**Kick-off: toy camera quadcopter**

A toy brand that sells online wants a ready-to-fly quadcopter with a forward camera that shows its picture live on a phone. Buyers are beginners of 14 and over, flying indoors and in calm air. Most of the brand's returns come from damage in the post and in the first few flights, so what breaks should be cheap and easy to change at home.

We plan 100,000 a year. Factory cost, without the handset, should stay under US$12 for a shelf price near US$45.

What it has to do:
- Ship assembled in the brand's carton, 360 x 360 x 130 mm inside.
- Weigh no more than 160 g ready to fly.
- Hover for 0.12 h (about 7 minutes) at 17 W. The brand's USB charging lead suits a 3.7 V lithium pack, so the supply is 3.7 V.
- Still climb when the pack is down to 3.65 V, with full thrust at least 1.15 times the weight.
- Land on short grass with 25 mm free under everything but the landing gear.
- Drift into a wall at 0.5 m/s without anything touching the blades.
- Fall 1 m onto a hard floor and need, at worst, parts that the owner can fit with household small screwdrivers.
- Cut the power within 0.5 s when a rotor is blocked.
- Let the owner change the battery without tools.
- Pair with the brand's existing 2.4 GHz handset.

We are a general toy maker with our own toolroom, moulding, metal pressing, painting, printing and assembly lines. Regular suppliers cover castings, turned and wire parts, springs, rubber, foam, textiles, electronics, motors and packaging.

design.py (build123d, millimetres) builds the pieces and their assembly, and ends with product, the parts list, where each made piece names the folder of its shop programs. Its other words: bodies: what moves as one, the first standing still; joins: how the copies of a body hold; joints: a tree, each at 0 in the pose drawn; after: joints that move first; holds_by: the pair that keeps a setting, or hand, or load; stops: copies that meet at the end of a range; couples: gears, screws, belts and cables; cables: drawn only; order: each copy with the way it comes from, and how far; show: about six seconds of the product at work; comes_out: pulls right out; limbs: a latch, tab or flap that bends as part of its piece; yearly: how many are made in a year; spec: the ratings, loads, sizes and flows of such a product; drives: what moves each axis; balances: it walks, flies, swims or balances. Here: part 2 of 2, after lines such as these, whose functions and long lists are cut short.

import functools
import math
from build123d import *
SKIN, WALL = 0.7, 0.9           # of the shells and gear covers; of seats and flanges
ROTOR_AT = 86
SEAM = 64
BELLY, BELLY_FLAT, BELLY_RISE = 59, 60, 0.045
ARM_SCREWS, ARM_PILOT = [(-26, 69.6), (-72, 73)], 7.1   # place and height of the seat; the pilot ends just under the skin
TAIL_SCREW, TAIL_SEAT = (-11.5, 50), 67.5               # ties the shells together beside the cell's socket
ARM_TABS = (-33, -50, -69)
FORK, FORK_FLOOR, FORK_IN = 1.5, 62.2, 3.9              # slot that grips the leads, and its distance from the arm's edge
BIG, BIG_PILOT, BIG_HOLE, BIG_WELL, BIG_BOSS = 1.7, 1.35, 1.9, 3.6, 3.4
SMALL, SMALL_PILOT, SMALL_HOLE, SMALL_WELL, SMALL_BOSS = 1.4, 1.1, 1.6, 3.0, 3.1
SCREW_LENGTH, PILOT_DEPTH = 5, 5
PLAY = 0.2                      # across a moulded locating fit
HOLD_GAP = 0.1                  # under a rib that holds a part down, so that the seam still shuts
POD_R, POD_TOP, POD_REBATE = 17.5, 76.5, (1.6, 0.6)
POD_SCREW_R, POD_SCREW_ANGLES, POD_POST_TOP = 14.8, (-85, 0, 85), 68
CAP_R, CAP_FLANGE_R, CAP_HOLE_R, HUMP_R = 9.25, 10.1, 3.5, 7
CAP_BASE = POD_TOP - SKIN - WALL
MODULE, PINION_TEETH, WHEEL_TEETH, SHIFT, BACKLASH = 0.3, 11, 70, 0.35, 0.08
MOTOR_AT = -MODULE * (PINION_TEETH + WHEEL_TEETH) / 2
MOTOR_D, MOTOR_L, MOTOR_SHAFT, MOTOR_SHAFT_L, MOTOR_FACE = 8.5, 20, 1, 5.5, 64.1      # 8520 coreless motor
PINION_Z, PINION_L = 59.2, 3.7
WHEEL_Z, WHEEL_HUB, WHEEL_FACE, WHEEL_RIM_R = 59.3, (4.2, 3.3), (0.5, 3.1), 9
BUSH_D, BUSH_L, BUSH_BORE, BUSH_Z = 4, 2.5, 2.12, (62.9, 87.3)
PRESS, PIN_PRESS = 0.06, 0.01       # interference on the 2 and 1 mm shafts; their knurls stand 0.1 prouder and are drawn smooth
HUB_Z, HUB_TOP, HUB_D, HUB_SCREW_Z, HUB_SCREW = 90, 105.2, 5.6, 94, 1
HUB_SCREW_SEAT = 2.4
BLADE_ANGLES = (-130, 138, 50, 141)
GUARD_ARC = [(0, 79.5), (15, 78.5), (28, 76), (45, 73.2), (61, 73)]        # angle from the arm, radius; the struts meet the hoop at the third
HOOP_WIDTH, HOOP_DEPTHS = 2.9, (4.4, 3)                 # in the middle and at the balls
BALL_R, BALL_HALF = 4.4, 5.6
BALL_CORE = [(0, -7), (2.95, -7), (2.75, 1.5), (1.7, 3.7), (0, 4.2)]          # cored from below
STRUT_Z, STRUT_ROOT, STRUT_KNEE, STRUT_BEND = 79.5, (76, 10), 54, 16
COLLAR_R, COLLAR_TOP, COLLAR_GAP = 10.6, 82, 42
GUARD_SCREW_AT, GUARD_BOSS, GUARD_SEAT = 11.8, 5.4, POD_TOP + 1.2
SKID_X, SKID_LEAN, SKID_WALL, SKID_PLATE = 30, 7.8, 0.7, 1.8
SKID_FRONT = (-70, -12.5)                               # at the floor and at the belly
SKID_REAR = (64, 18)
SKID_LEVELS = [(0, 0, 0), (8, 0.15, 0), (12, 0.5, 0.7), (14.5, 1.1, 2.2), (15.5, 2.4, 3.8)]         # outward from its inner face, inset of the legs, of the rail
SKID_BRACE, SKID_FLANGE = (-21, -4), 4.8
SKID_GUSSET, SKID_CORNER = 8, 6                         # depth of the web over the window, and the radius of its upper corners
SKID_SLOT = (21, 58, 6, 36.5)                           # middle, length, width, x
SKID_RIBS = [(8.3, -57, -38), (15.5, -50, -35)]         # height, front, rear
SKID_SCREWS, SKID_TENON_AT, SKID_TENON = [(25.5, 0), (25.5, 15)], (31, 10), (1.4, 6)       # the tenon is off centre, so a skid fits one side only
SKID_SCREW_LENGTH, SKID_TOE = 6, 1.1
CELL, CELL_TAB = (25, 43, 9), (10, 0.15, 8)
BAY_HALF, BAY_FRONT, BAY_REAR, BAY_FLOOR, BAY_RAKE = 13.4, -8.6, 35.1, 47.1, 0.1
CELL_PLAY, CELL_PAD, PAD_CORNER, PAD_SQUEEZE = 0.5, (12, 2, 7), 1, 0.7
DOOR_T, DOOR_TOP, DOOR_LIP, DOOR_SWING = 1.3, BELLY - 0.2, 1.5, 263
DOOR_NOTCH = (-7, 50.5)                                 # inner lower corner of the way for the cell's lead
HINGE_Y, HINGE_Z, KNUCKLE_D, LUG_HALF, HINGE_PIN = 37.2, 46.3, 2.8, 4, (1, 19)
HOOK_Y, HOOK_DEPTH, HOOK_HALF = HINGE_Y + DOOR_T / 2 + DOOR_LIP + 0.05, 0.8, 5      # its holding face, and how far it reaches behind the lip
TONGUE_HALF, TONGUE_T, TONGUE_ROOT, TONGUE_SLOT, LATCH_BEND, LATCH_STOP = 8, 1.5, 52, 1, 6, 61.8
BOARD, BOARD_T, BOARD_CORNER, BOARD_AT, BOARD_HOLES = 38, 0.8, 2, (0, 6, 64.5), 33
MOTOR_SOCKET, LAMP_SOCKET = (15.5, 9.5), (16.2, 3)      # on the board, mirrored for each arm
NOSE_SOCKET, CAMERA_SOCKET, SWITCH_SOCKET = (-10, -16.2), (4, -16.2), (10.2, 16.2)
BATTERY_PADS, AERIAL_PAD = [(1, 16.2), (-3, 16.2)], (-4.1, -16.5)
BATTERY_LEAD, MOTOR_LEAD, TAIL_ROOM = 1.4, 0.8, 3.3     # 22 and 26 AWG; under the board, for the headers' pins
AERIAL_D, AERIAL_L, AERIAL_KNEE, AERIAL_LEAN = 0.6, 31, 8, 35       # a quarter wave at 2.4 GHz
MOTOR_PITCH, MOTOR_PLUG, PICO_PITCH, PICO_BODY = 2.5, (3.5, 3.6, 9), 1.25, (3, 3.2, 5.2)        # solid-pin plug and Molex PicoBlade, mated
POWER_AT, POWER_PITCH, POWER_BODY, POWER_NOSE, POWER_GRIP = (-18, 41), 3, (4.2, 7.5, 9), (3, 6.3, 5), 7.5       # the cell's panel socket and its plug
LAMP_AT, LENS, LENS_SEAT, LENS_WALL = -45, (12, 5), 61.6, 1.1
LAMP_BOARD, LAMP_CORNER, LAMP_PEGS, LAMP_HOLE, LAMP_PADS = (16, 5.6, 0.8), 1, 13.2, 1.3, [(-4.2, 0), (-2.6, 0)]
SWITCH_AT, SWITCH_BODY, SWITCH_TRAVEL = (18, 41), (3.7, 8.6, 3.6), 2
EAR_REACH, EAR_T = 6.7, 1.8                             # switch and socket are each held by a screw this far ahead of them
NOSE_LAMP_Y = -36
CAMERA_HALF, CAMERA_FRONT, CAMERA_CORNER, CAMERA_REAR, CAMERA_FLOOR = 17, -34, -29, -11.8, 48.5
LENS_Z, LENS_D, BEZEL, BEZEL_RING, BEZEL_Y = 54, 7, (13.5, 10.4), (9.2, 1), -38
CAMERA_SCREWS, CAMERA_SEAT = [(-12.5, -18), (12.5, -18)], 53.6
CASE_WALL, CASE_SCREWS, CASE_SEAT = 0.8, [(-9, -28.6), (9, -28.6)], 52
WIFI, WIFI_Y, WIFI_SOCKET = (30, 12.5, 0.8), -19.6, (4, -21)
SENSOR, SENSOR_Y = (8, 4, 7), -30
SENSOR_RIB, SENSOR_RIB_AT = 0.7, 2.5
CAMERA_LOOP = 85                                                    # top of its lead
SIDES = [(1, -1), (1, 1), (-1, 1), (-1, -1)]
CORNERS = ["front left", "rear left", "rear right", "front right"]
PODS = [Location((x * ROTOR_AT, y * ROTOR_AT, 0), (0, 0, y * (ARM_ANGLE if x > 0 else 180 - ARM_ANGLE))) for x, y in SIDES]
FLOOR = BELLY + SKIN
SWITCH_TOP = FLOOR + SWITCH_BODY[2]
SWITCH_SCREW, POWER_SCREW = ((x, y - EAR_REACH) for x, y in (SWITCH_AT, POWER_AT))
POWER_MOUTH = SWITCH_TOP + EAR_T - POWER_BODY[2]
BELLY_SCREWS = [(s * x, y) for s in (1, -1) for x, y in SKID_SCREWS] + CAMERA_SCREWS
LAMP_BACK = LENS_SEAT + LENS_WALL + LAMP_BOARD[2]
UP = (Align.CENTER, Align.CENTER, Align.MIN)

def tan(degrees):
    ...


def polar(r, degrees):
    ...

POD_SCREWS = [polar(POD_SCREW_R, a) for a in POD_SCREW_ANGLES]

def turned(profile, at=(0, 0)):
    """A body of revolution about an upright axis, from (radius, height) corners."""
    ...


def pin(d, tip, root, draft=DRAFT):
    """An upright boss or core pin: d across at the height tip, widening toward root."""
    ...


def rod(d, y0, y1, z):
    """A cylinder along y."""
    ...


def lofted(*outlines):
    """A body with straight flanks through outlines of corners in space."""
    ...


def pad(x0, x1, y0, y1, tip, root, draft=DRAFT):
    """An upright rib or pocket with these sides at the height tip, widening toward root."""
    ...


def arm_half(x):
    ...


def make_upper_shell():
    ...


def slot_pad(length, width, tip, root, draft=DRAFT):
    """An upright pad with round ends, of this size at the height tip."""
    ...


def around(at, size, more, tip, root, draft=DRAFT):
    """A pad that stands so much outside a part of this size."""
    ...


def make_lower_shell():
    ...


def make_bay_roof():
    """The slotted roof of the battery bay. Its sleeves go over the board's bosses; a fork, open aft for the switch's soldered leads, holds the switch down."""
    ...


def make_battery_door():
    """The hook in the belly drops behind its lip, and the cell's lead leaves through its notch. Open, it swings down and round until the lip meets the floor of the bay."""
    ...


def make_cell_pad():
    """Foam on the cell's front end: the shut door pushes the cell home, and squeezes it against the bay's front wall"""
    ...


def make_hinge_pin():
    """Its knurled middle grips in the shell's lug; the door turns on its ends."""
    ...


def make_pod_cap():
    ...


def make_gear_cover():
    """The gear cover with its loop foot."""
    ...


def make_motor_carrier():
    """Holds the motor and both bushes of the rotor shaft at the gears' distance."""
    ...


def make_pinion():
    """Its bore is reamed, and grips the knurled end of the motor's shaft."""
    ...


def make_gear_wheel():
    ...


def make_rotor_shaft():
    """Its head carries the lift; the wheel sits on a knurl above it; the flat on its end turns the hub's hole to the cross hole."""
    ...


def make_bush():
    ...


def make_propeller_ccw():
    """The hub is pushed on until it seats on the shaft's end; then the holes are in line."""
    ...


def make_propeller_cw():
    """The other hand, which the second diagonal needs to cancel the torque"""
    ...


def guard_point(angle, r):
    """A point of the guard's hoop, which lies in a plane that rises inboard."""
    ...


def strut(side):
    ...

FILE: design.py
def make_guard():
    """A hoop of upright oval section, deepest in its middle, on two struts that taper from the collar."""
    path = Edge.make_spline([guard_point(-a, r) for a, r in GUARD_ARC[:0:-1]] + [guard_point(a, r) for a, r in GUARD_ARC])
    with BuildPart() as ball:
        with BuildSketch(Plane.XZ):
            Ellipse(BALL_R, BALL_HALF)
            split(bisect_by=Plane.YZ)
        revolve(axis=Axis.Z)
    with BuildPart() as guard:
        add(turned([(0, POD_TOP), (COLLAR_R, POD_TOP), (COLLAR_R + 0.05, STRUT_Z), (COLLAR_R, COLLAR_TOP - 0.4), (COLLAR_R - 0.4, COLLAR_TOP), (0, COLLAR_TOP)]))
        with Locations((GUARD_SCREW_AT, 0)):
            add(turned([(0, POD_TOP), (GUARD_BOSS / 2, POD_TOP), (GUARD_BOSS / 2 + 0.05, STRUT_Z), (GUARD_BOSS / 2, COLLAR_TOP + 0.6), (0, COLLAR_TOP + 0.6)]))
            add([pin(SMALL_WELL, GUARD_SEAT, 84), pin(SMALL_HOLE, POD_TOP - 1, 80, 0)], mode=Mode.SUBTRACT)
        add([strut(side) for side in (1, -1)])
        add(turned([(0, POD_TOP - 1), (CAP_R + 0.15, POD_TOP - 1), (CAP_R + 0.05, STRUT_Z), (CAP_R + 0.15, 84), (0, 84)]), mode=Mode.SUBTRACT)
        add(lofted(*([(0, 0, z), (*polar(16, 180 - a), z), (*polar(16, 180 + a), z)] for z, a in ((POD_TOP - 1, COLLAR_GAP + 0.5), (STRUT_Z, COLLAR_GAP), (84, COLLAR_GAP + 0.5)))), mode=Mode.SUBTRACT)
        for t in (k / 12 for k in range(13)):
            with BuildSketch(Plane(path @ t, x_dir=(path % t).cross(Vector(0, 0, 1)), z_dir=path % t)):
                Ellipse(HOOP_WIDTH / 2, (HOOP_DEPTHS[0] + (HOOP_DEPTHS[1] - HOOP_DEPTHS[0]) * (2 * t - 1) ** 2) / 2)
        loft()
        with Locations(path @ 0, path @ 1):
            add(ball.part)
            add(turned(BALL_CORE), mode=Mode.SUBTRACT)
    return guard.part


def skid_point(out, y, z):
    """A point that lies so far outside the skid's leaning inner face."""
    return SKID_X - z * tan(SKID_LEAN) + out, y, z


def skid_edge(line, z, inset):
    """Where a leg (its y at the floor and at the belly), moved aft by inset, passes this height."""
    slope = (line[1] - line[0]) / BELLY
    return line[0] + slope * z + inset * math.hypot(1, slope)


def skid_outline(out, leg, rail, top, front=SKID_FRONT, rear=SKID_REAR, front_inset=None, rear_inset=None):
    low, high = rail, BELLY - top
    ahead, behind = leg if front_inset is None else front_inset, leg if rear_inset is None else rear_inset
    corners = [(skid_edge(front, low, ahead), low), (skid_edge(rear, low, -behind), low), (skid_edge(rear, high, -behind), high), (skid_edge(front, high, ahead), high)]
    return [skid_point(out, y, z) for y, z in corners]


def blunted(body, r):
    """Rounds the edges in which the legs meet the sole."""
    return body.fillet(r, [edge for edge in body.edges() if edge.bounding_box().max.Y < SKID_FRONT[0] + 10 or edge.bounding_box().min.Y > SKID_REAR[0] - 10])


def skid_room(wall, **bounds):
    """The hollow of the skid, open toward the middle of the aircraft."""
    rows = [(-1, wall, wall)] + [(out - wall * share, leg + wall * (1 - share / 2), rail + wall * (1 - share / 2) + 0.1) for (out, leg, rail), share in zip(SKID_LEVELS[1:], (0, 0.2, 0.6, 1))]
    room = lofted(*(skid_outline(out, leg, rail, wall * SKID_PLATE / SKID_WALL + (out + 1) * tan(0.6), **{key: value + (out + 1) * tan(0.6) if "inset" in key else value for key, value in bounds.items()}) for out, leg, rail in rows))
    return blunted(room, SKID_TOE - wall * 0.8)


def skid_rib(z, front, rear, inset=0.0):
    rake = (SKID_FRONT[1] - SKID_FRONT[0]) / BELLY / 2

    def outline(out, half, cut):
        return [skid_point(out - inset, y, z + h * (half - inset * 0.8)) for y, h in ((front + cut + inset - half * rake, -1), (rear - cut - inset, -1), (rear - cut - inset, 1), (front + cut + inset + half * rake, 1))]
    return lofted(*(outline(SKID_LEVELS[-1][0] + out, half, cut) for out, half, cut in ((-0.5, 3.3, 0), (1.7, 2.3, 1), (2.8, 1.2, 3))))


def skid_slot():
    middle, length, width, x = SKID_SLOT
    return slot_pad(length, width, 1.8, -1, 0).moved(Location((x, middle, 0), (0, 0, 90)))


def make_skid_left():
    with BuildPart() as skid:
        body = blunted(lofted(*(skid_outline(out, leg, rail, 0) for out, leg, rail in SKID_LEVELS)), SKID_TOE)
        add([body, *(skid_rib(*rib) for rib in SKID_RIBS)])
        add([skid_room(SKID_WALL, rear=SKID_BRACE, rear_inset=SKID_WALL / 2), skid_room(SKID_WALL, front=SKID_BRACE, front_inset=SKID_WALL / 2)], mode=Mode.SUBTRACT)
        add([skid_rib(*rib, SKID_WALL) for rib in SKID_RIBS], mode=Mode.SUBTRACT)
        window = lofted(*(skid_outline(out, SKID_FLANGE, SKID_FLANGE, SKID_GUSSET, front=SKID_BRACE, front_inset=1.6) for out in (12, 20)))
        add(window.fillet(SKID_CORNER, window.edges().group_by(SortBy.LENGTH)[0].sort_by(Axis.Z)[-2:]), mode=Mode.SUBTRACT)
        add(skid_slot(), mode=Mode.SUBTRACT)
        with Locations(SKID_TENON_AT):
            add(pad(*(s * side / 2 for side in SKID_TENON for s in (-1, 1)), BELLY + 1.6, BELLY - 0.3))
        with Locations(SKID_SCREWS):
            add(pin(BIG_HOLE, BELLY + 1, BELLY - 2 * SKID_PLATE, 0), mode=Mode.SUBTRACT)
    return skid.part


def make_skid_right():
    with BuildPart() as skid:
        add(mirror(make_skid_left(), Plane.YZ, mode=Mode.PRIVATE))
    return skid.part


def make_arm_lens():
    """A clear blister under the arm; its flange lies on z = 0 and carries the lamp's board."""
    with BuildPart() as lens:
        with BuildSketch():
            RectangleRounded(LAMP_BOARD[0], LAMP_BOARD[1] + 1, 2.5)
        extrude(amount=LENS_WALL)
        with BuildSketch():
            SlotOverall(*LENS)
        extrude(amount=-2.9, taper=4)
        fillet(lens.edges().group_by(Axis.Z)[0], 1)
        with BuildSketch(Plane.XY.offset(LENS_WALL)):
            SlotOverall(LENS[0] - 2 * LENS_WALL, LENS[1] - 2 * LENS_WALL)
        extrude(amount=-2.9, taper=4, mode=Mode.SUBTRACT)
        with GridLocations(LAMP_PEGS, 1, 2, 1):
            add(turned([(0, LENS_WALL - 0.2), (0.6, LENS_WALL - 0.2), (0.55, LENS_WALL + 2.2), (0.35, LENS_WALL + 2.5), (0, LENS_WALL + 2.5)]))
    return lens.part


def make_lamp_board():
    with BuildPart() as board:
        with BuildSketch():
            RectangleRounded(*LAMP_BOARD[:2], LAMP_CORNER)
            with GridLocations(LAMP_PEGS, 1, 2, 1):
                Circle(LAMP_HOLE / 2, mode=Mode.SUBTRACT)
        extrude(amount=LAMP_BOARD[2])
    return board.part


def make_flight_board():
    with BuildPart() as board:
        with BuildSketch():
            RectangleRounded(BOARD, BOARD, BOARD_CORNER)
            with GridLocations(BOARD_HOLES, BOARD_HOLES, 2, 2):
                Circle(BIG_HOLE / 2, mode=Mode.SUBTRACT)
        extrude(amount=BOARD_T)
    return board.part


def camera_form(levels):
    """The camera's case through (height, inset) levels: a box with a bowed front."""
    def outline(z, inset):
        with BuildSketch(Plane.XY.offset(z)) as plan:
            with BuildLine():
                x = CAMERA_HALF - inset
                bow = ThreePointArc((-x, CAMERA_CORNER + inset / 2), (0, CAMERA_FRONT + inset), (x, CAMERA_CORNER + inset / 2))
                Polyline(bow @ 1, (x, CAMERA_REAR - inset), (-x, CAMERA_REAR - inset), bow @ 0)
            make_face()
            fillet(plan.vertices(), 3.5 - inset)
        return plan.sketch.face().outer_wire()
    return Solid.make_loft([outline(z, inset) for z, inset in levels], ruled=True)


def bezel_oval(inset, rear):
    """The oval boss round the lens, or what lies so far inside it."""
    with BuildPart() as oval:
        with BuildSketch(Plane.XZ.offset(-rear)):
            with Locations((0, LENS_Z)):
                Ellipse(BEZEL[0] / 2 - inset, BEZEL[1] / 2 - inset)
        extrude(amount=rear - BEZEL_Y - BEZEL_RING[1] - inset)
    return oval.part


def camera_half(outside, room, keep):
    """One half of the case with its half of the lens bezel."""
    with BuildPart() as half:
        with BuildPart(mode=Mode.PRIVATE) as bezel:
            add(bezel_oval(0, CAMERA_FRONT + 1.5))
            fillet(bezel.edges().sort_by(Axis.Y)[0], 0.5)
            add(rod(BEZEL_RING[0], BEZEL_Y, CAMERA_FRONT, LENS_Z))
            fillet(bezel.edges().sort_by(Axis.Y)[0], 0.5)
            split(bisect_by=Plane.XY.offset(LENS_Z), keep=keep)
        add([camera_form(outside), bezel.part])
        add([camera_form(room), bezel_oval(1, CAMERA_FRONT + 2.4), rod(LENS_D + PLAY, BEZEL_Y - 1, SENSOR_Y, LENS_Z)], mode=Mode.SUBTRACT)
    return half.part


def make_camera_top():
    board_top = CAMERA_SEAT + WALL + WIFI[2]
    with BuildPart() as top:
        add(camera_half([(LENS_Z, 0), (BELLY, 0.2)], [(LENS_Z - 1, CASE_WALL - 0.04), (BELLY - CASE_WALL, CASE_WALL + 0.18)], Keep.TOP))
        with Locations(CAMERA_SCREWS):
            add(pin(BIG_BOSS, board_top, BELLY - 0.4))
            add(pin(BIG_HOLE, BELLY + 1, LENS_Z, 0), mode=Mode.SUBTRACT)
        with Locations(CASE_SCREWS):                            # these close the case round the lens
            add(pin(SMALL_BOSS - 0.2, CASE_SEAT + WALL, BELLY - 0.4))
            add(pin(SMALL_PILOT, BELLY - CASE_WALL, CASE_SEAT, 0), mode=Mode.SUBTRACT)
        with Locations((SENSOR_RIB_AT, SENSOR_Y), (-SENSOR_RIB_AT, SENSOR_Y)):      # ribs that hold the lens module down in its pocket
            add(around((0, 0), (SENSOR_RIB, SENSOR[1]), 0, LENS_Z + SENSOR[2] / 2 + HOLD_GAP, BELLY - 0.4))
        with Locations(WIFI_SOCKET):
            add(pad(-3.3, 3.3, -2.1, 2.1, 60, LENS_Z, 0), mode=Mode.SUBTRACT)
    return top.part


def make_camera_bottom():
    floor, (sx, sy, sz) = CAMERA_FLOOR + CASE_WALL, SENSOR
    with BuildPart() as bottom:
        add(camera_half([(CAMERA_FLOOR, 1.8), (CAMERA_FLOOR + 2, 0.15), (LENS_Z, 0)], [(floor, 2.2), (CAMERA_FLOOR + 2.3, CASE_WALL + 0.15), (LENS_Z + 1, CASE_WALL - 0.04)], Keep.BOTTOM))
        add(pad(-sx / 2 - 0.8, sx / 2 + 0.8, SENSOR_Y - sy / 2 - 0.8, SENSOR_Y + sy / 2 + 0.8, LENS_Z - 1.5, floor - 0.3))     # pocket of the lens module
        add([pad(-sx / 2 - 0.1, sx / 2 + 0.1, SENSOR_Y - sy / 2 - 0.1, SENSOR_Y + sy / 2 + 0.1, LENS_Z - sz / 2, LENS_Z + 1), rod(LENS_D + PLAY, BEZEL_Y - 1, SENSOR_Y, LENS_Z)], mode=Mode.SUBTRACT)
        for s in (1, -1):                                       # tabs that locate the top
            x = CAMERA_HALF - CASE_WALL
            section = [(x - 2.2, floor - 0.3), (x - 1.5, floor - 0.3), (x + 0.2, CAMERA_FLOOR + 2.3), (x + 0.3, LENS_Z - 0.3), (x - 0.15, LENS_Z - 0.3), (x - 0.3, LENS_Z + 1.2), (x - 1.3, LENS_Z + 1.2)]
            add(lofted(*([(s * v, CAMERA_CORNER + 2 + e * (0.4 + (LENS_Z + 1.2 - z) * tan(0.6)), z) for v, z in section] for e in (-1, 1))))
        for spots, seat, well, hole in ((CAMERA_SCREWS, CAMERA_SEAT, BIG_WELL, BIG_HOLE), (CASE_SCREWS, CASE_SEAT, SMALL_WELL, SMALL_HOLE)):
            with Locations(spots):
                add(pin(well + 2 * CASE_WALL, seat + WALL, floor - 0.3))
                add([pin(well, seat, CAMERA_FLOOR - 1), pin(hole, BELLY, seat - 1, 0)], mode=Mode.SUBTRACT)
        with Locations(Location((0, WIFI_Y, 0), (0, 0, 90))):   # vents
            with GridLocations(1, 3.6, 1, 5):
                add(slot_pad(8, 1.6, floor + 0.5, CAMERA_FLOOR - 1, 0), mode=Mode.SUBTRACT)
    return bottom.part


# Bought parts

def make_screw(d, length):
    """Pan-head screw for plastics, with a cross recess."""
    head, high = 0.95 * d, 0.83 * d
    with BuildPart() as screw:
        add(turned([(0, -length), (0.1 * d, -length), (d / 2, 0.8 * d - length), (d / 2, 0), (head, 0), (head, 0.58 * high), (0.68 * head, high), (0, high)]))
        with BuildSketch(Plane.XY.offset(high)):
            Rectangle(d, d / 4)
            Rectangle(d / 4, d)
        extrude(amount=-high / 2, mode=Mode.SUBTRACT)
    return screw.part


def make_motor_can():
    with BuildPart() as can:
        Cylinder(MOTOR_D / 2, MOTOR_L, align=UP)
        chamfer(can.edges().filter_by(GeomType.CIRCLE), 0.3)
        add(turned([(0, 0), (0.53, 0), (0.53, 2), (3.7, 2), (3.7, 16), (0, 16)]), mode=Mode.SUBTRACT)
    return can.part


def make_motor_armature():
    with BuildPart() as armature:
        add(turned([(0, -MOTOR_SHAFT_L), (MOTOR_SHAFT / 2, -MOTOR_SHAFT_L), (MOTOR_SHAFT / 2, 2.05), (3.5, 2.05), (3.5, 15.95), (0, 15.95)]))
    return armature.part


def make_cell():
    """With its pull tab of tape, which lies folded against its rear end."""
    with BuildPart() as cell:
        Box(*CELL, align=UP)
        fillet(cell.edges().filter_by(Axis.Y), 2)
        with Locations((0, CELL[1] / 2, 0)):
            Box(*CELL_TAB, align=(Align.CENTER, Align.MIN, Align.MIN))
    return cell.part


def power_nose(grip=0.0):
    """The plug's nose, with two corners cut off so that it enters one way only; its pins are not drawn"""
    with BuildPart() as nose:
        Box(POWER_NOSE[0] + grip, *POWER_NOSE[1:], align=UP)
        chamfer(nose.edges().filter_by(Axis.Z).group_by(Axis.Y)[0], 0.8)
    return nose.part


def make_battery_plug():
    with BuildPart() as plug:
        Box(*POWER_BODY[:2], POWER_GRIP, align=(Align.CENTER, Align.CENTER, Align.MAX))
        fillet(plug.edges().filter_by(Axis.Z), 0.6)
        add(power_nose(2 * PIN_PRESS))
    return plug.part


def make_battery_socket():
    with BuildPart() as socket:
        Box(*POWER_BODY, align=UP)
        with BuildSketch(Plane.XY.offset(POWER_BODY[2] - EAR_T)):
            with Locations((0, -EAR_REACH)):
                Circle(POWER_BODY[0] / 2)
                Rectangle(POWER_BODY[0], EAR_REACH, align=(Align.CENTER, Align.MIN))
                Circle(SMALL_HOLE / 2, mode=Mode.SUBTRACT)
        extrude(amount=EAR_T)
        add(power_nose(), mode=Mode.SUBTRACT)
    return socket.part


def make_connector(poles, pitch, body):
    """An upright header and the keyed plug that can be pulled from it, drawn as one and without the pins under the board"""
    length, width, height = body[0] + (poles - 1) * pitch, body[1], body[2]
    with BuildPart() as connector:
        Box(length, width, 0.8 * height, align=UP)
        Box(length - 0.8, width - 1, height, align=UP)
        with Locations((0, width / 2, 0.4 * height)):
            Box(pitch / 2, 0.8, height, align=UP, mode=Mode.SUBTRACT)
    return connector.part


def make_switch_body():
    sx, sy, sz = SWITCH_BODY
    with BuildPart() as body:
        Box(sx, sy, sz, align=UP)
        with Locations((0, 0, 0.4)):
            Box(2.7, 4 + SWITCH_TRAVEL, 1.5, align=UP, mode=Mode.SUBTRACT)
        Box(1.7, 1.7 + SWITCH_TRAVEL, 1, align=UP, mode=Mode.SUBTRACT)
        with Locations((0, 0, sz)):
            with GridLocations(1, 2.5, 1, 3):
                Box(0.5, 0.8, 2, align=UP)
    return body.part


def make_switch_slider():
    with BuildPart() as slider:
        with Locations((0, 0, 0.4)):
            Box(2.6, 4, 1.5, align=UP)
            Box(1.5, 1.5, 5, align=(Align.CENTER, Align.CENTER, Align.MAX))
    return slider.part


def make_nose_lamp():
    with BuildPart() as lamp:
        add(turned([(0, 0), (1.9, 0), (1.9, 1), (1.5, 1), (1.5, 5.16), (0, 5.16)]))
        fillet(lamp.edges().group_by(Axis.Z)[-1], 1.4)
        with GridLocations(2.5, 1, 2, 1):
            Box(0.5, 0.5, 4, align=(Align.CENTER, Align.CENTER, Align.MAX))
    return lamp.part


def make_lens_module():
    with BuildPart() as module:
        with Locations((0, SENSOR_Y, 0)):
            Box(*SENSOR)
        add(rod(LENS_D, BEZEL_Y + 0.3, SENSOR_Y, 0))
        add(rod(3, BEZEL_Y, BEZEL_Y + 1, 0), mode=Mode.SUBTRACT)
    return module.part


def make_wifi_module():
    with BuildPart() as module:
        with Locations((0, WIFI_Y, 0)):
            Box(*WIFI, align=UP)
            Box(14, 9, 1.8, align=(Align.CENTER, Align.CENTER, Align.MAX))
        with Locations(CAMERA_SCREWS):
            Cylinder(BIG_HOLE / 2, 4, mode=Mode.SUBTRACT)
    return module.part


def make_aerial():
    y, z = polar(AERIAL_L - AERIAL_KNEE, 90 - AERIAL_LEAN)
    with BuildPart() as aerial:
        with BuildLine(Plane.YZ):
            FilletPolyline((0, 0), (0, AERIAL_KNEE), (y, AERIAL_KNEE + z), radius=4)
        with BuildSketch():
            Circle(AERIAL_D / 2)
        sweep()
    return aerial.part


DOWN = Rotation(180, 0, 0)
ROTORS = [Location((x * ROTOR_AT, y * ROTOR_AT, 0), (0, 0, a)) for (x, y), a in zip(SIDES, BLADE_ANGLES)]
BOARD_TOP = Location(BOARD_AT) * Location((0, 0, BOARD_T))
MOTOR_SOCKETS = [BOARD_TOP * Location((x * MOTOR_SOCKET[0], y * MOTOR_SOCKET[1], 0), (0, 0, -90 * y)) for x, y in SIDES]
LAMP_SOCKETS = [BOARD_TOP * Location((x * LAMP_SOCKET[0], y * LAMP_SOCKET[1], 0), (0, 0, 90 * x)) for x, y in SIDES]
SMALL_SOCKETS = LAMP_SOCKETS + [BOARD_TOP * Location(NOSE_SOCKET), BOARD_TOP * Location(SWITCH_SOCKET)]
CAMERA_SOCKETS = [BOARD_TOP * Location(CAMERA_SOCKET), Location((*WIFI_SOCKET, CAMERA_SEAT + WALL + WIFI[2]))]
CELL_FRONT = BAY_FRONT + SKIN + CELL_PAD[1] - PAD_SQUEEZE
CELL_AT = (0, CELL_FRONT + CELL[1] / 2, BAY_FLOOR + SKIN)
CELL_REAR = CELL_FRONT + CELL[1]
POWER, POWER_PULL = Location((*POWER_AT, POWER_MOUTH)), POWER_NOSE[2] + POWER_GRIP

if __name__ == "__main__":
    cap, cover, carrier, guard = make_pod_cap(), make_gear_cover(), make_motor_carrier(), make_guard()
    pinion, wheel, shaft, bush = make_pinion(), make_gear_wheel(), make_rotor_shaft(), make_bush()
    ccw, cw, can, armature = make_propeller_ccw(), make_propeller_cw(), make_motor_can(), make_motor_armature()
    lens, lamp = make_arm_lens(), make_lamp_board()
    big, long, small, tiny = make_screw(BIG, SCREW_LENGTH), make_screw(BIG, 2 * SCREW_LENGTH), make_screw(SMALL, SCREW_LENGTH), make_screw(HUB_SCREW, SCREW_LENGTH)
    middling = make_screw(BIG, SKID_SCREW_LENGTH)
    motor_plug, lamp_plug, camera_plug = make_connector(2, MOTOR_PITCH, MOTOR_PLUG), make_connector(2, PICO_PITCH, PICO_BODY), make_connector(3, PICO_PITCH, PICO_BODY)
    assembly = Compound(children=[
        Location() * make_lower_shell(),  # Lower shell-1
        Location() * make_upper_shell(),  # Upper shell-1
        Location() * make_bay_roof(),  # Bay roof-1
        Location() * make_battery_door(),  # Battery door-1
        Location((HINGE_PIN[1] / 2 + 0.1, HINGE_Y, HINGE_Z), (0, -90, 0)) * make_hinge_pin(),  # Hinge pin-1
        Location() * make_skid_left(),  # Left skid-1
        Location() * make_skid_right(),  # Right skid-1
        *[pod * cap for pod in PODS],  # Pod cap
        *[pod * cover for pod in PODS],  # Gear cover
        *[pod * carrier for pod in PODS],  # Motor carrier
        *[pod * guard for pod in PODS],  # Guard
        *[pod * Location((0, 0, z)) * bush for z in BUSH_Z for pod in PODS],  # Bush
        *[pod * Location((MOTOR_AT, 0, MOTOR_FACE)) * can for pod in PODS],  # Motor can
        *[pod * Location((MOTOR_AT, 0, MOTOR_FACE)) * armature for pod in PODS],  # Motor armature
        *[pod * Location((MOTOR_AT, 0, PINION_Z), (0, 0, 180 / PINION_TEETH)) * pinion for pod in PODS],  # Pinion
        *[pod * Location((0, 0, WHEEL_Z)) * wheel for pod in PODS],  # Gear wheel
        *[rotor * Location((0, 0, WHEEL_Z)) * shaft for rotor in ROTORS],  # Rotor shaft
        *[rotor * ccw for rotor in ROTORS[0::2]],  # Propeller CCW
        *[rotor * cw for rotor in ROTORS[1::2]],  # Propeller CW
        *[rotor * Location((0, HUB_SCREW_SEAT, HUB_SCREW_Z), (-90, 0, 0)) * tiny for rotor in ROTORS],  # Propeller screw
        *[pod * Location((LAMP_AT, 0, LENS_SEAT)) * lens for pod in PODS],  # Arm lens
        *[pod * Location((LAMP_AT, 0, LAMP_BACK)) * DOWN * lamp for pod in PODS],  # Lamp board
        Location((0, NOSE_LAMP_Y, SEAM), (90, 0, 0)) * make_nose_lamp(),  # Nose lamp-1
        Location(BOARD_AT) * make_flight_board(),  # Flight board-1
        BOARD_TOP * Location(AERIAL_PAD) * make_aerial(),  # Aerial-1
        *[place * motor_plug for place in MOTOR_SOCKETS],  # Motor connector
        *[place * lamp_plug for place in SMALL_SOCKETS],  # Small connector
        *[place * camera_plug for place in CAMERA_SOCKETS],  # Camera connector
        Location((*SWITCH_AT, FLOOR)) * make_switch_body(),  # Switch body-1
        Location((SWITCH_AT[0], SWITCH_AT[1] - SWITCH_TRAVEL / 2, FLOOR)) * make_switch_slider(),  # Switch slider-1
        Location(CELL_AT) * make_cell(),  # Battery-1
        Location((0, CELL_FRONT, CELL_AT[2] + CELL[2] / 2), (90, 0, 0)) * make_cell_pad(),  # Cell pad-1
        POWER * make_battery_plug(),  # Battery plug-1
        POWER * make_battery_socket(),  # Battery socket-1

        Location() * make_camera_top(),  # Camera top-1
        Location() * make_camera_bottom(),  # Camera bottom-1
        Location((0, 0, LENS_Z)) * make_lens_module(),  # Lens module-1
        Location((0, 0, CAMERA_SEAT + WALL)) * make_wifi_module(),  # WiFi module-1
        *[BOARD_TOP * Location((x * BOARD_HOLES / 2, y * BOARD_HOLES / 2, 0)) * big for x, y in SIDES],  # Shell screw
        *[pod * Location((x, 0, seat)) * DOWN * big for pod in PODS for x, seat in ARM_SCREWS],  # Shell screw
        *[Location((x, y, BELLY - SKID_PLATE - 0.05)) * DOWN * middling for x, y in BELLY_SCREWS[:4]],  # Skid screw
        *[Location((x, y, CAMERA_SEAT)) * DOWN * long for x, y in CAMERA_SCREWS],  # Camera screw
        *[pod * Location((x, y, POD_POST_TOP + WALL)) * small for pod in PODS for x, y in POD_SCREWS],  # Small screw
        *[pod * Location((GUARD_SCREW_AT, 0, GUARD_SEAT)) * small for pod in PODS],  # Small screw
        *[Location((x, y, SWITCH_TOP + EAR_T)) * small for x, y in (SWITCH_SCREW, POWER_SCREW)],  # Small screw
        *[Location((x, y, CASE_SEAT)) * DOWN * small for x, y in CASE_SCREWS],  # Small screw
        Location((*TAIL_SCREW, TAIL_SEAT)) * DOWN * small,  # Small screw-21
    ])


def at(place, *point):
    return [round(v, 2) for v in (place * Location(point)).position]


def way(place, *direction):
    return [round(b - a, 3) for a, b in zip(place.position, (place * Location(direction)).position)]


def wire(d, colour, *points, on=("frame", "frame")):
    """A lead through these points, from one body to another; at each it heads as its neighbours lie, at its ends toward the next."""
    spots = [Vector(*p) for p in points]
    legs = [(b - a).normalized() for a, b in zip(spots, spots[1:])]
    heads = [legs[0], *((a + b).normalized() for a, b in zip(legs, legs[1:])), legs[-1]]
    return {"d": d, "finish": f"{colour} plastic", "through": [[on[2 * k >= len(spots)], [round(v, 2) for v in p], [round(v, 3) for v in h]] for k, (p, h) in enumerate(zip(spots, heads))]}


def into(socket, pole, height, source, bend):
    """The last points of a lead that comes from source and turns down into a plug."""
    end = Vector(*at(socket, pole, 0, height))
    back = Vector(source[0] - end.X, source[1] - end.Y, 0).normalized() * bend
    up = Vector(0, 0, bend)
    return [end + back * 1.7 + up * 0.9, end + back + up * 1.2, end + back * 0.3 + up * 0.9, end + up * 0.2, end]


def in_fork(pod, x, across, up):
    """The points of a lead just before and behind a fork."""
    return [at(pod, x + dx, arm_half(x) - FORK_IN + across, FORK_FLOOR + up) for dx in (1.5, -1.5)]


def motor_lead(k, pole):
    """Over the motor's edge, down inside the cap's hump, and along the tray through the three forks."""
    pod, top, across, up = PODS[k], MOTOR_FACE + MOTOR_L, pole * 0.32, 0.7 + pole * 0.25
    hump = [(x - 2.75, top - 1.2 + z) for x, z in (polar(2.5, a) for a in (28.7, 40, 75, 110, 145, 180))] + [(-5.25, top - 3), (-5.25, CAP_BASE + 1)]
    run = [at(pod, MOTOR_AT + x, pole * 0.45, z) for x, z in hump] + [at(pod, x, y + pole * 0.45, z) for x, y, z in ((-18.3, 1.2, 72), (-21, 3.7, 67.5), (-26, 5, 64))]
    run += [p for x in ARM_TABS for p in in_fork(pod, x, across, up)] + [at(pod, x, 8.2 + pole * 0.45, z) for x, z in ((-75, 64.5), (-79, 69), (-84, 74))]
    colour = [("red", "blue"), ("white", "black")][k % 2][pole < 0]
    return wire(MOTOR_LEAD, colour, *run, *into(MOTOR_SOCKETS[k], pole * MOTOR_PITCH / 2, MOTOR_PLUG[2], run[-1], 3.2))


def lamp_lead(k, pole):
    """It joins the motor's leads in the last fork."""
    pod, x = PODS[k], LAMP_AT + LAMP_PADS[pole < 0][0]
    run = [at(pod, x + dx, y, LAMP_BACK + dz) for dx, y, dz in ((0, 0, 0), (0, 0, 0.6), (-0.8, 0.5, 2.6 - pole * 0.3), (-3.5, 2, 3.6 - pole * 0.3))] + [at(pod, -62, 6.8 + pole * 0.3, 65)]
    run += in_fork(pod, ARM_TABS[-1], pole * 0.3, 1.8) + [at(pod, x, 7 + pole * 0.3, z) for x, z in ((-74, 65.8), (-78, 69.5))]
    return wire(0.5, ("red", "black")[pole < 0], *run, *into(LAMP_SOCKETS[k], pole * PICO_PITCH / 2, PICO_BODY[2], run[-1], 2.5))


def nose_lead(pole):
    run = [(pole * 1.25 + dx, NOSE_LAMP_Y + 4 + dy, SEAM + dz) for dx, dy, dz in ((0, 0, 0), (0, 0.6, 0), (-0.5, 3.5, 1.5), (-3, 8, 5.5))]
    return wire(0.5, ("red", "black")[pole < 0], *run, *into(SMALL_SOCKETS[4], pole * PICO_PITCH / 2, PICO_BODY[2], run[-1], 2.5))


def switch_lead(pole):
    """From the middle pin and the rear one: the slider is drawn at off, and goes aft for on."""
    x, y, top = SWITCH_AT[0], SWITCH_AT[1] + 1.25 + pole * 1.25, SWITCH_TOP + 2
    run = [(x, y, top), (x, y, top + 3), (x - 0.7, y - 0.5, top + 5.5)]
    return wire(0.6, "red", *run, *into(SMALL_SOCKETS[5], -pole * PICO_PITCH / 2, PICO_BODY[2], run[-1], 2.5))


def camera_lead(pole):
    """Its loop under the dome lets the camera hang 20 mm below the belly while it is plugged in."""
    start, end = (Vector(*at(socket, pole * PICO_PITCH, 0, PICO_BODY[2])) for socket in CAMERA_SOCKETS[::-1])
    middle, r = (start.Y + end.Y) / 2, (end.Y - start.Y) / 2
    arch = [(start.X, middle + y, CAMERA_LOOP - r + z) for y, z in (polar(r, a) for a in (180, 135, 90, 45, 0))]
    return wire(0.6, ("yellow", "red", "black")[pole], start, start + Vector(0, 0, 4), *arch, end + Vector(0, 0, 2), end)


def battery_lead(pole):
    """From the panel socket's cups, in an arch under the dome, down to the board."""
    start, end = Vector(*at(POWER, 0, pole * POWER_PITCH / 2, POWER_BODY[2])), Vector(*at(BOARD_TOP, *BATTERY_PADS[pole < 0], 0))
    rise, half = 6.5 + pole, (end - start) / 2
    arch = [start + half * (1 + x) + Vector(0, 0, 1 + rise * z) for x, z in (polar(1, a) for a in (180, 150, 120, 90, 60, 30, 0))]
    return wire(BATTERY_LEAD, ("red", "black")[pole < 0], start, *arch, end)


def cell_lead(pole):
    """The cell's 45 mm pigtail: out through the door's notch, and round in a loop up into its plug."""
    x, z = DOOR_NOTCH[0] - 3 + pole * 0.8, DOOR_NOTCH[1] + 3
    px, py, pz = at(POWER, 0, pole * POWER_PITCH / 2, -POWER_GRIP)
    loop = [(x, CELL_REAR, z), (x, CELL_REAR + 3, z), (x, 46, z - 0.5), (x - 0.5, 51, z - 4), (x - 2, 52.5, z - 9.5), (x - 4, 49.5 + pole * 0.3, z - 13.5 + pole),
            (px + 1.2, py + 3.5, z - 13.2 + pole), (px + 0.2, py + 0.5, z - 9.5), (px, py, pz - 1), (px, py, pz)]
    return wire(BATTERY_LEAD, ("red", "black")[pole < 0], *loop, on=("cell", "plug"))


def copies(name, *numbers):
    return [f"{name}-{n}" for n in numbers]


def put(names, direction, travel):
    return {"put": names, "from": list(direction), "travel": travel}


def made(folder, material, finish):
    return {"folder": folder, "material": material, "finish": finish}


FOUR = (1, 2, 3, 4)
ABOVE, BELOW = (0, 0, 1), (0, 0, -1)
WHITE = "#f4f5f7 plastic"
PROPELLERS = ["Propeller CCW-1", "Propeller CW-1", "Propeller CCW-2", "Propeller CW-2"]
RATIO = WHEEL_TEETH / PINION_TEETH
MOTOR = "coreless DC motor 8520, 3.7 V 2.1 A, 0.45 ohm, 56000 rpm, knurled shaft, 26 AWG leads"      # two are timed for each direction, and listed as one kind
SWITCH = "slide switch SS12D00 with detent, 0.5 A"
BOARD_FITTINGS = copies("Motor connector", *FOUR) + copies("Small connector", *FOUR, 5, 6) + ["Camera connector-1", "Aerial-1"]

product = {
    "name": "Toy FPV camera quadcopter",
    "yearly": 100000,
    "pieces": {
        "Upper shell": made("upper_shell", "PP", WHITE),
        "Lower shell": made("lower_shell", "PP", WHITE),
        "Bay roof": made("bay_roof", "PP", WHITE),
        "Battery door": made("battery_door", "PP", WHITE),
        "Hinge pin": made("hinge_pin", "stainless steel 304", "stainless steel"),
        "Cell pad": made("cell_pad", "foam", "black foam"),
        "Left skid": made("skid_left", "PP", WHITE),
        "Right skid": made("skid_right", "PP", WHITE),
        "Pod cap": made("pod_cap", "PP", WHITE),
        "Gear cover": made("gear_cover", "PP", WHITE),
        "Motor carrier": made("motor_carrier", "PA6", WHITE),
        "Guard": made("guard", "PP", WHITE),
        "Propeller CCW": made("propeller_ccw", "PP", WHITE),
        "Propeller CW": made("propeller_cw", "PP", WHITE),
        "Pinion": made("pinion", "acetal (POM)", WHITE),
        "Gear wheel": made("gear_wheel", "PA6", "black plastic"),
        "Rotor shaft": made("rotor_shaft", "stainless steel 304", "stainless steel"),
        "Bush": made("bush", "acetal (POM)", WHITE),
        "Arm lens": made("arm_lens", "PC", "clear"),
        "Camera top": made("camera_top", "PP", WHITE),
        "Camera bottom": made("camera_bottom", "PP", WHITE),
        "Flight board": made("flight_board", "FR4", "green plastic"),
        "Lamp board": made("lamp_board", "FR4", "white plastic"),
        "Motor can": {"bought": MOTOR, "finish": "nickel", "material": "steel", "grams": 4.5},
        "Motor armature": {"bought": MOTOR, "finish": "steel", "material": "steel", "grams": 0.7},
        "Battery": {"bought": "LiPo battery 3.7 V 650 mAh 25C, 50C burst, with protection board, thermistor and pull tab", "finish": "aluminium", "grams": 17.8},
        "Battery plug": {"bought": "battery plug 3.0 mm, 2 solid pins, polarised, 15 A, 30 A burst", "finish": "white plastic", "material": "PA6", "grams": 0.35},
        "Battery socket": {"bought": "battery panel socket 3.0 mm with screw ear, 2 solid pins, polarised, 15 A, 30 A burst", "finish": "white plastic", "material": "PA6", "grams": 0.35},
        "Motor connector": {"bought": "power header 2.5 mm with keyed plug, 2 solid pins, 9 A", "finish": "#ece6d2 plastic", "material": "PA6", "grams": 0.4},
        "Small connector": {"bought": "PicoBlade 1.25 mm header with keyed plug, 2 poles, 1 A", "finish": "#ece6d2 plastic", "material": "PA6", "grams": 0.07},
        "Camera connector": {"bought": "PicoBlade 1.25 mm header with keyed plug, 3 poles, 1 A", "finish": "#ece6d2 plastic", "material": "PA6", "grams": 0.1},
        "Switch body": {"bought": SWITCH, "finish": "nickel", "material": "steel", "grams": 0.25},
        "Switch slider": {"bought": SWITCH, "finish": "black plastic", "material": "PA6", "grams": 0.05},
        "Nose lamp": {"bought": "LED 3", "finish": "#2f8cff plastic"},
        "Lens module": {"bought": "camera module 0.3 MP with lens", "finish": "black plastic", "grams": 0.7},
        "WiFi module": {"bought": "WiFi video module 2.4 GHz with printed antenna and regulator, 3.0 to 4.2 V, 0.25 A", "finish": "#1f4f9a plastic", "grams": 1.8},
        "Aerial": {"bought": "wire antenna 2.4 GHz, 31 mm, tinned copper", "finish": "tin", "material": "copper", "grams": 0.08},
        "Shell screw": {"bought": f"TAPPING {BIG}x{SCREW_LENGTH}"},
        "Skid screw": {"bought": f"TAPPING {BIG}x{SKID_SCREW_LENGTH}"},
        "Camera screw": {"bought": f"TAPPING {BIG}x{2 * SCREW_LENGTH}"},
        "Small screw": {"bought": f"TAPPING {SMALL}x{SCREW_LENGTH}"},
        "Propeller screw": {"bought": f"TAPPING {HUB_SCREW}x{SCREW_LENGTH}"},
    },
    "bodies": {
        "frame": ["Lower shell-1"],
        **{f"{corner} rotor": [f"Rotor shaft-{n}", f"Gear wheel-{n}", PROPELLERS[n - 1], f"Propeller screw-{n}"] for n, corner in zip(FOUR, CORNERS)},
        **{f"{corner} motor": [f"Motor armature-{n}", f"Pinion-{n}"] for n, corner in zip(FOUR, CORNERS)},
        "door": ["Battery door-1"],
        "slider": ["Switch slider-1"],
        "cell": ["Battery-1", "Cell pad-1"],
        "plug": ["Battery plug-1"],
    },
    "joins": [
        *[[f"Bush-{n + row}", f"Motor carrier-{n}", "press"] for n in FOUR for row in (0, 4)],
        *[[f"{a}-{n}", f"{b}-{n}", "press"] for a, b in (("Motor can", "Motor carrier"), ("Pinion", "Motor armature"), ("Gear wheel", "Rotor shaft")) for n in FOUR],
        *[[name, "Flight board-1", "solder"] for name in BOARD_FITTINGS],       # of a connector only the header is soldered
        ["Camera connector-2", "WiFi module-1", "solder"],
        ["Hinge pin-1", "Lower shell-1", "press"],
        ["Cell pad-1", "Battery-1", "glue"],
    ],
    "joints": [
        *[{"name": f"{corner} rotor", "type": "hinge", "on": "frame", "moves": f"{corner} rotor", "at": at(pod, 0, 0, HUB_Z), "axis": ABOVE} for corner, pod in zip(CORNERS, PODS)],
        *[{"name": f"{corner} motor", "type": "hinge", "on": "frame", "moves": f"{corner} motor", "at": at(pod, MOTOR_AT, 0, MOTOR_FACE), "axis": ABOVE} for corner, pod in zip(CORNERS, PODS)],
        {"name": "door", "type": "hinge", "on": "frame", "moves": "door", "at": [0, HINGE_Y, HINGE_Z], "axis": [-1, 0, 0], "range": [0, DOOR_SWING], "after": {"latch": LATCH_BEND},
         "holds_by": ["Battery door-1", "latch"]},
        {"name": "switch", "type": "slide", "on": "frame", "moves": "slider", "at": [*SWITCH_AT, FLOOR], "axis": [0, 1, 0], "range": [0, SWITCH_TRAVEL],
         "holds_by": ["Switch slider-1", "Switch body-1"]},
        {"name": "plug", "type": "slide", "on": "frame", "moves": "plug", "at": at(POWER, 0, 0, 0), "axis": BELOW, "range": [0, POWER_PULL], "comes_out": True,
         "holds_by": ["Battery plug-1", "Battery socket-1"]},
        {"name": "cell", "type": "slide", "on": "frame", "moves": "cell", "at": CELL_AT, "axis": [0, 1, 0], "range": [0, CELL[1] + 5], "comes_out": True, "after": {"plug": POWER_PULL, "door": 180}},
    ],
    "limbs": [{"name": "latch", "of": "Lower shell-1", "box": [[-TONGUE_HALF - 0.3, HOOK_Y - 0.3, DOOR_TOP - HOOK_DEPTH - 0.3], [TONGUE_HALF + 0.3, TONGUE_ROOT, BELLY + TONGUE_T + 0.3]],
               "at": [0, TONGUE_ROOT, BELLY + TONGUE_T / 2], "axis": [-1, 0, 0], "range": [0, LATCH_BEND]}],
    "stops": [{"joint": "door", "at": DOOR_SWING, "between": ["Battery door-1", "Lower shell-1"]},
              *[{"joint": "switch", "at": end, "between": ["Switch slider-1", "Switch body-1"]} for end in (0, SWITCH_TRAVEL)]],
    "couples": [{"follows": f"{corner} motor", "drive": f"{corner} rotor", "ratio": -RATIO, "between": [f"Pinion-{n}", f"Gear wheel-{n}"]} for n, corner in zip(FOUR, CORNERS)],
    # A rotor lifts 55 g at 6200 rpm on 6.6 mN m, and hovers at 4900 rpm on 4.1 mN m. With 0.06 ohm in cell, protection and plug, and as much in each
    # motor's leads, switch and shunt, full throttle lifts 1.6 times the weight on a fresh cell, 1.4 times at half charge and 1.3 times near its end.
    # The motor stalls at 3.7 mN m; through 70 : 11 at 88 % that is 20 mN m.
    "drives": [{"joint": f"{corner} rotor", "by": [f"Motor can-{n}", f"Motor armature-{n}"], "rated": 0.0054, "peak": 0.02, "speed": 37000, "brake": False} for n, corner in zip(FOUR, CORNERS)],
    "balances": True,
    # Rails
    #   VBAT 3.7 V, 4.5 A in hover, 8.8 A at full throttle, 13 A with one rotor jammed, 22 A with four: the cell with its protection (32 A burst),
    #        its plug and socket (15 A, 30 A burst), two 22 AWG leads, the board's inner planes.
    #   VSW  3.7 V, 0.35 A: VBAT through the 0.5 A resettable fuse F1 and the slide switch (J11); it feeds the regulator, the lamps and the camera.
    #   3V0  3.0 V, 40 mA: regulator U4; it feeds controller U1, motion sensor U2 and radio U3.
    # Loads
    #   Motors 1 to 4, 2.1 A each at full throttle and 7 A jammed: low-side MOSFETs Q1 to Q4 with diodes D1 to D4, 9 A plugs J2 to J5, a 26 AWG pair in each arm.
    #   Shunts R21 to R24 give U1 each motor's current; it stops all four when one draws over 4 A x throttle for 0.3 s.
    #   Arm lamps and nose lamp, 10 mA each: MOSFET Q5, plugs J6 to J10. Camera, 0.25 A: plug J12 with supply, ground and trigger.
    #   The switch is the stop: without 3V0 the gate resistors hold every MOSFET off.
    "cables": [
        *[lead(k, pole) for lead in (motor_lead, lamp_lead) for k in range(4) for pole in (1, -1)],
        *[lead(pole) for lead in (nose_lead, switch_lead, battery_lead, cell_lead) for pole in (1, -1)],
        *[camera_lead(pole) for pole in (-1, 0, 1)],
        wire(0.3, "#c8862a", (0, SENSOR_Y + SENSOR[1] / 2, LENS_Z + 2.4), (0, WIFI_Y - 5, LENS_Z + 2.4), (0, WIFI_Y - 3.9, LENS_Z + 1.5), (0, WIFI_Y - 3.9, CAMERA_SEAT + WALL + WIFI[2])),      # flat flex, drawn by its thickness
    ],
    # The leads have no steps: each comes soldered to its part, and is plugged in and pressed into its forks as that goes in
    # The body stays upright until the gear covers' screws have tied its shells together, and is turned over once.
    "order": [
        {"put": ["Lower shell-1"]},
        put(copies("Arm lens", *FOUR), ABOVE, 15),
        put(copies("Lamp board", *FOUR), ABOVE, 15),
        put(["Switch body-1", "Switch slider-1"], ABOVE, 20),
        put(["Nose lamp-1"], ABOVE, 15),
        put(["Bay roof-1"], ABOVE, 15),
        {"group": "board", "steps": [{"put": ["Flight board-1"]}, put(BOARD_FITTINGS, ABOVE, 10)]},
        put(["@board"], ABOVE, 15),
        put(["Battery socket-1"], ABOVE, 15),
        put([*copies("Shell screw", *FOUR), *copies("Small screw", 17, 18)], ABOVE, 20),
        *[step for n in FOUR for step in (
            {"group": f"motor {n}", "steps": [{"put": [f"Motor can-{n}", f"Motor armature-{n}"]}, put([f"Pinion-{n}"], BELOW, 10)]},
            {"group": f"drive {n}", "steps": [{"put": [f"Motor carrier-{n}"]}, put([f"Bush-{n}"], BELOW, 10), put([f"Bush-{n + 4}"], ABOVE, 10), put([f"@motor {n}"], ABOVE, 35)]},
            put([f"@drive {n}"], ABOVE, 20))],
        put(copies("Pod cap", *FOUR), ABOVE, 25),
        put(["Upper shell-1"], ABOVE, 35),
        *[step for n in FOUR for step in (
            {"group": f"shaft {n}", "steps": [{"put": [f"Rotor shaft-{n}"]}, put([f"Gear wheel-{n}"], ABOVE, 45)]},
            {"group": f"foot {n}", "steps": [{"put": [f"Gear cover-{n}"]}, put([f"@shaft {n}"], ABOVE, 15)]},
            put([f"@foot {n}"], BELOW, 45),
            put(copies("Small screw", 3 * n - 2, 3 * n - 1, 3 * n), ABOVE, 40))],
        put(copies("Guard", *FOUR), ABOVE, 30),
        put(copies("Small screw", 13, 14, 15, 16), ABOVE, 40),
        put(PROPELLERS, ABOVE, 25),
        *[put([f"Propeller screw-{n}"], way(rotor, 0, 1, 0), 15) for n, rotor in zip(FOUR, ROTORS)],
        put([*copies("Shell screw", *range(5, 13)), "Small screw-21"], BELOW, 30),
        {"group": "video", "steps": [{"put": ["WiFi module-1"]}, put(["Camera connector-2"], ABOVE, 10)]},
        {"group": "camera", "steps": [{"put": ["Camera bottom-1"]}, put(["Lens module-1"], ABOVE, 12), put(["@video"], ABOVE, 12), put(["Camera top-1"], ABOVE, 12),
                                      put(copies("Small screw", 19, 20), BELOW, 12)]},
        put(["@camera"], BELOW, 35),
        put(copies("Camera screw", 1, 2), BELOW, 35),
        put(["Left skid-1", "Right skid-1"], BELOW, 35),
        put(copies("Skid screw", *FOUR), BELOW, 65),
        {"group": "cell", "steps": [{"put": ["Battery-1"]}, put(["Cell pad-1"], (0, -1, 0), 5)]},
        put(["@cell"], (0, 1, 0), 90),
        put(["Battery plug-1"], BELOW, 20),
        {"put": ["Battery door-1"], "path": [[0, 0, -HOOK_DEPTH - 0.1], [0, 30, 0]]},
        put(["Hinge pin-1"], (1, 0, 0), HINGE_PIN[1] + 1),
    ],
    "show": [
        {"move": {"switch": SWITCH_TRAVEL}, "seconds": 0.3},
        {"light": True, "seconds": 0.4},
        *[{"move": {f"{corner} rotor": turns * 360 * (-1) ** k for k, corner in enumerate(CORNERS)}, "seconds": seconds, "steady": True} for turns, seconds in ((1, 1.5), (4, 1.5), (12, 2.5))],
    ],
    "spec": {"size": [325, 325, None], "grams": 120, "volts": 3.7, "watts": 17, "run_hours": 0.12},
}
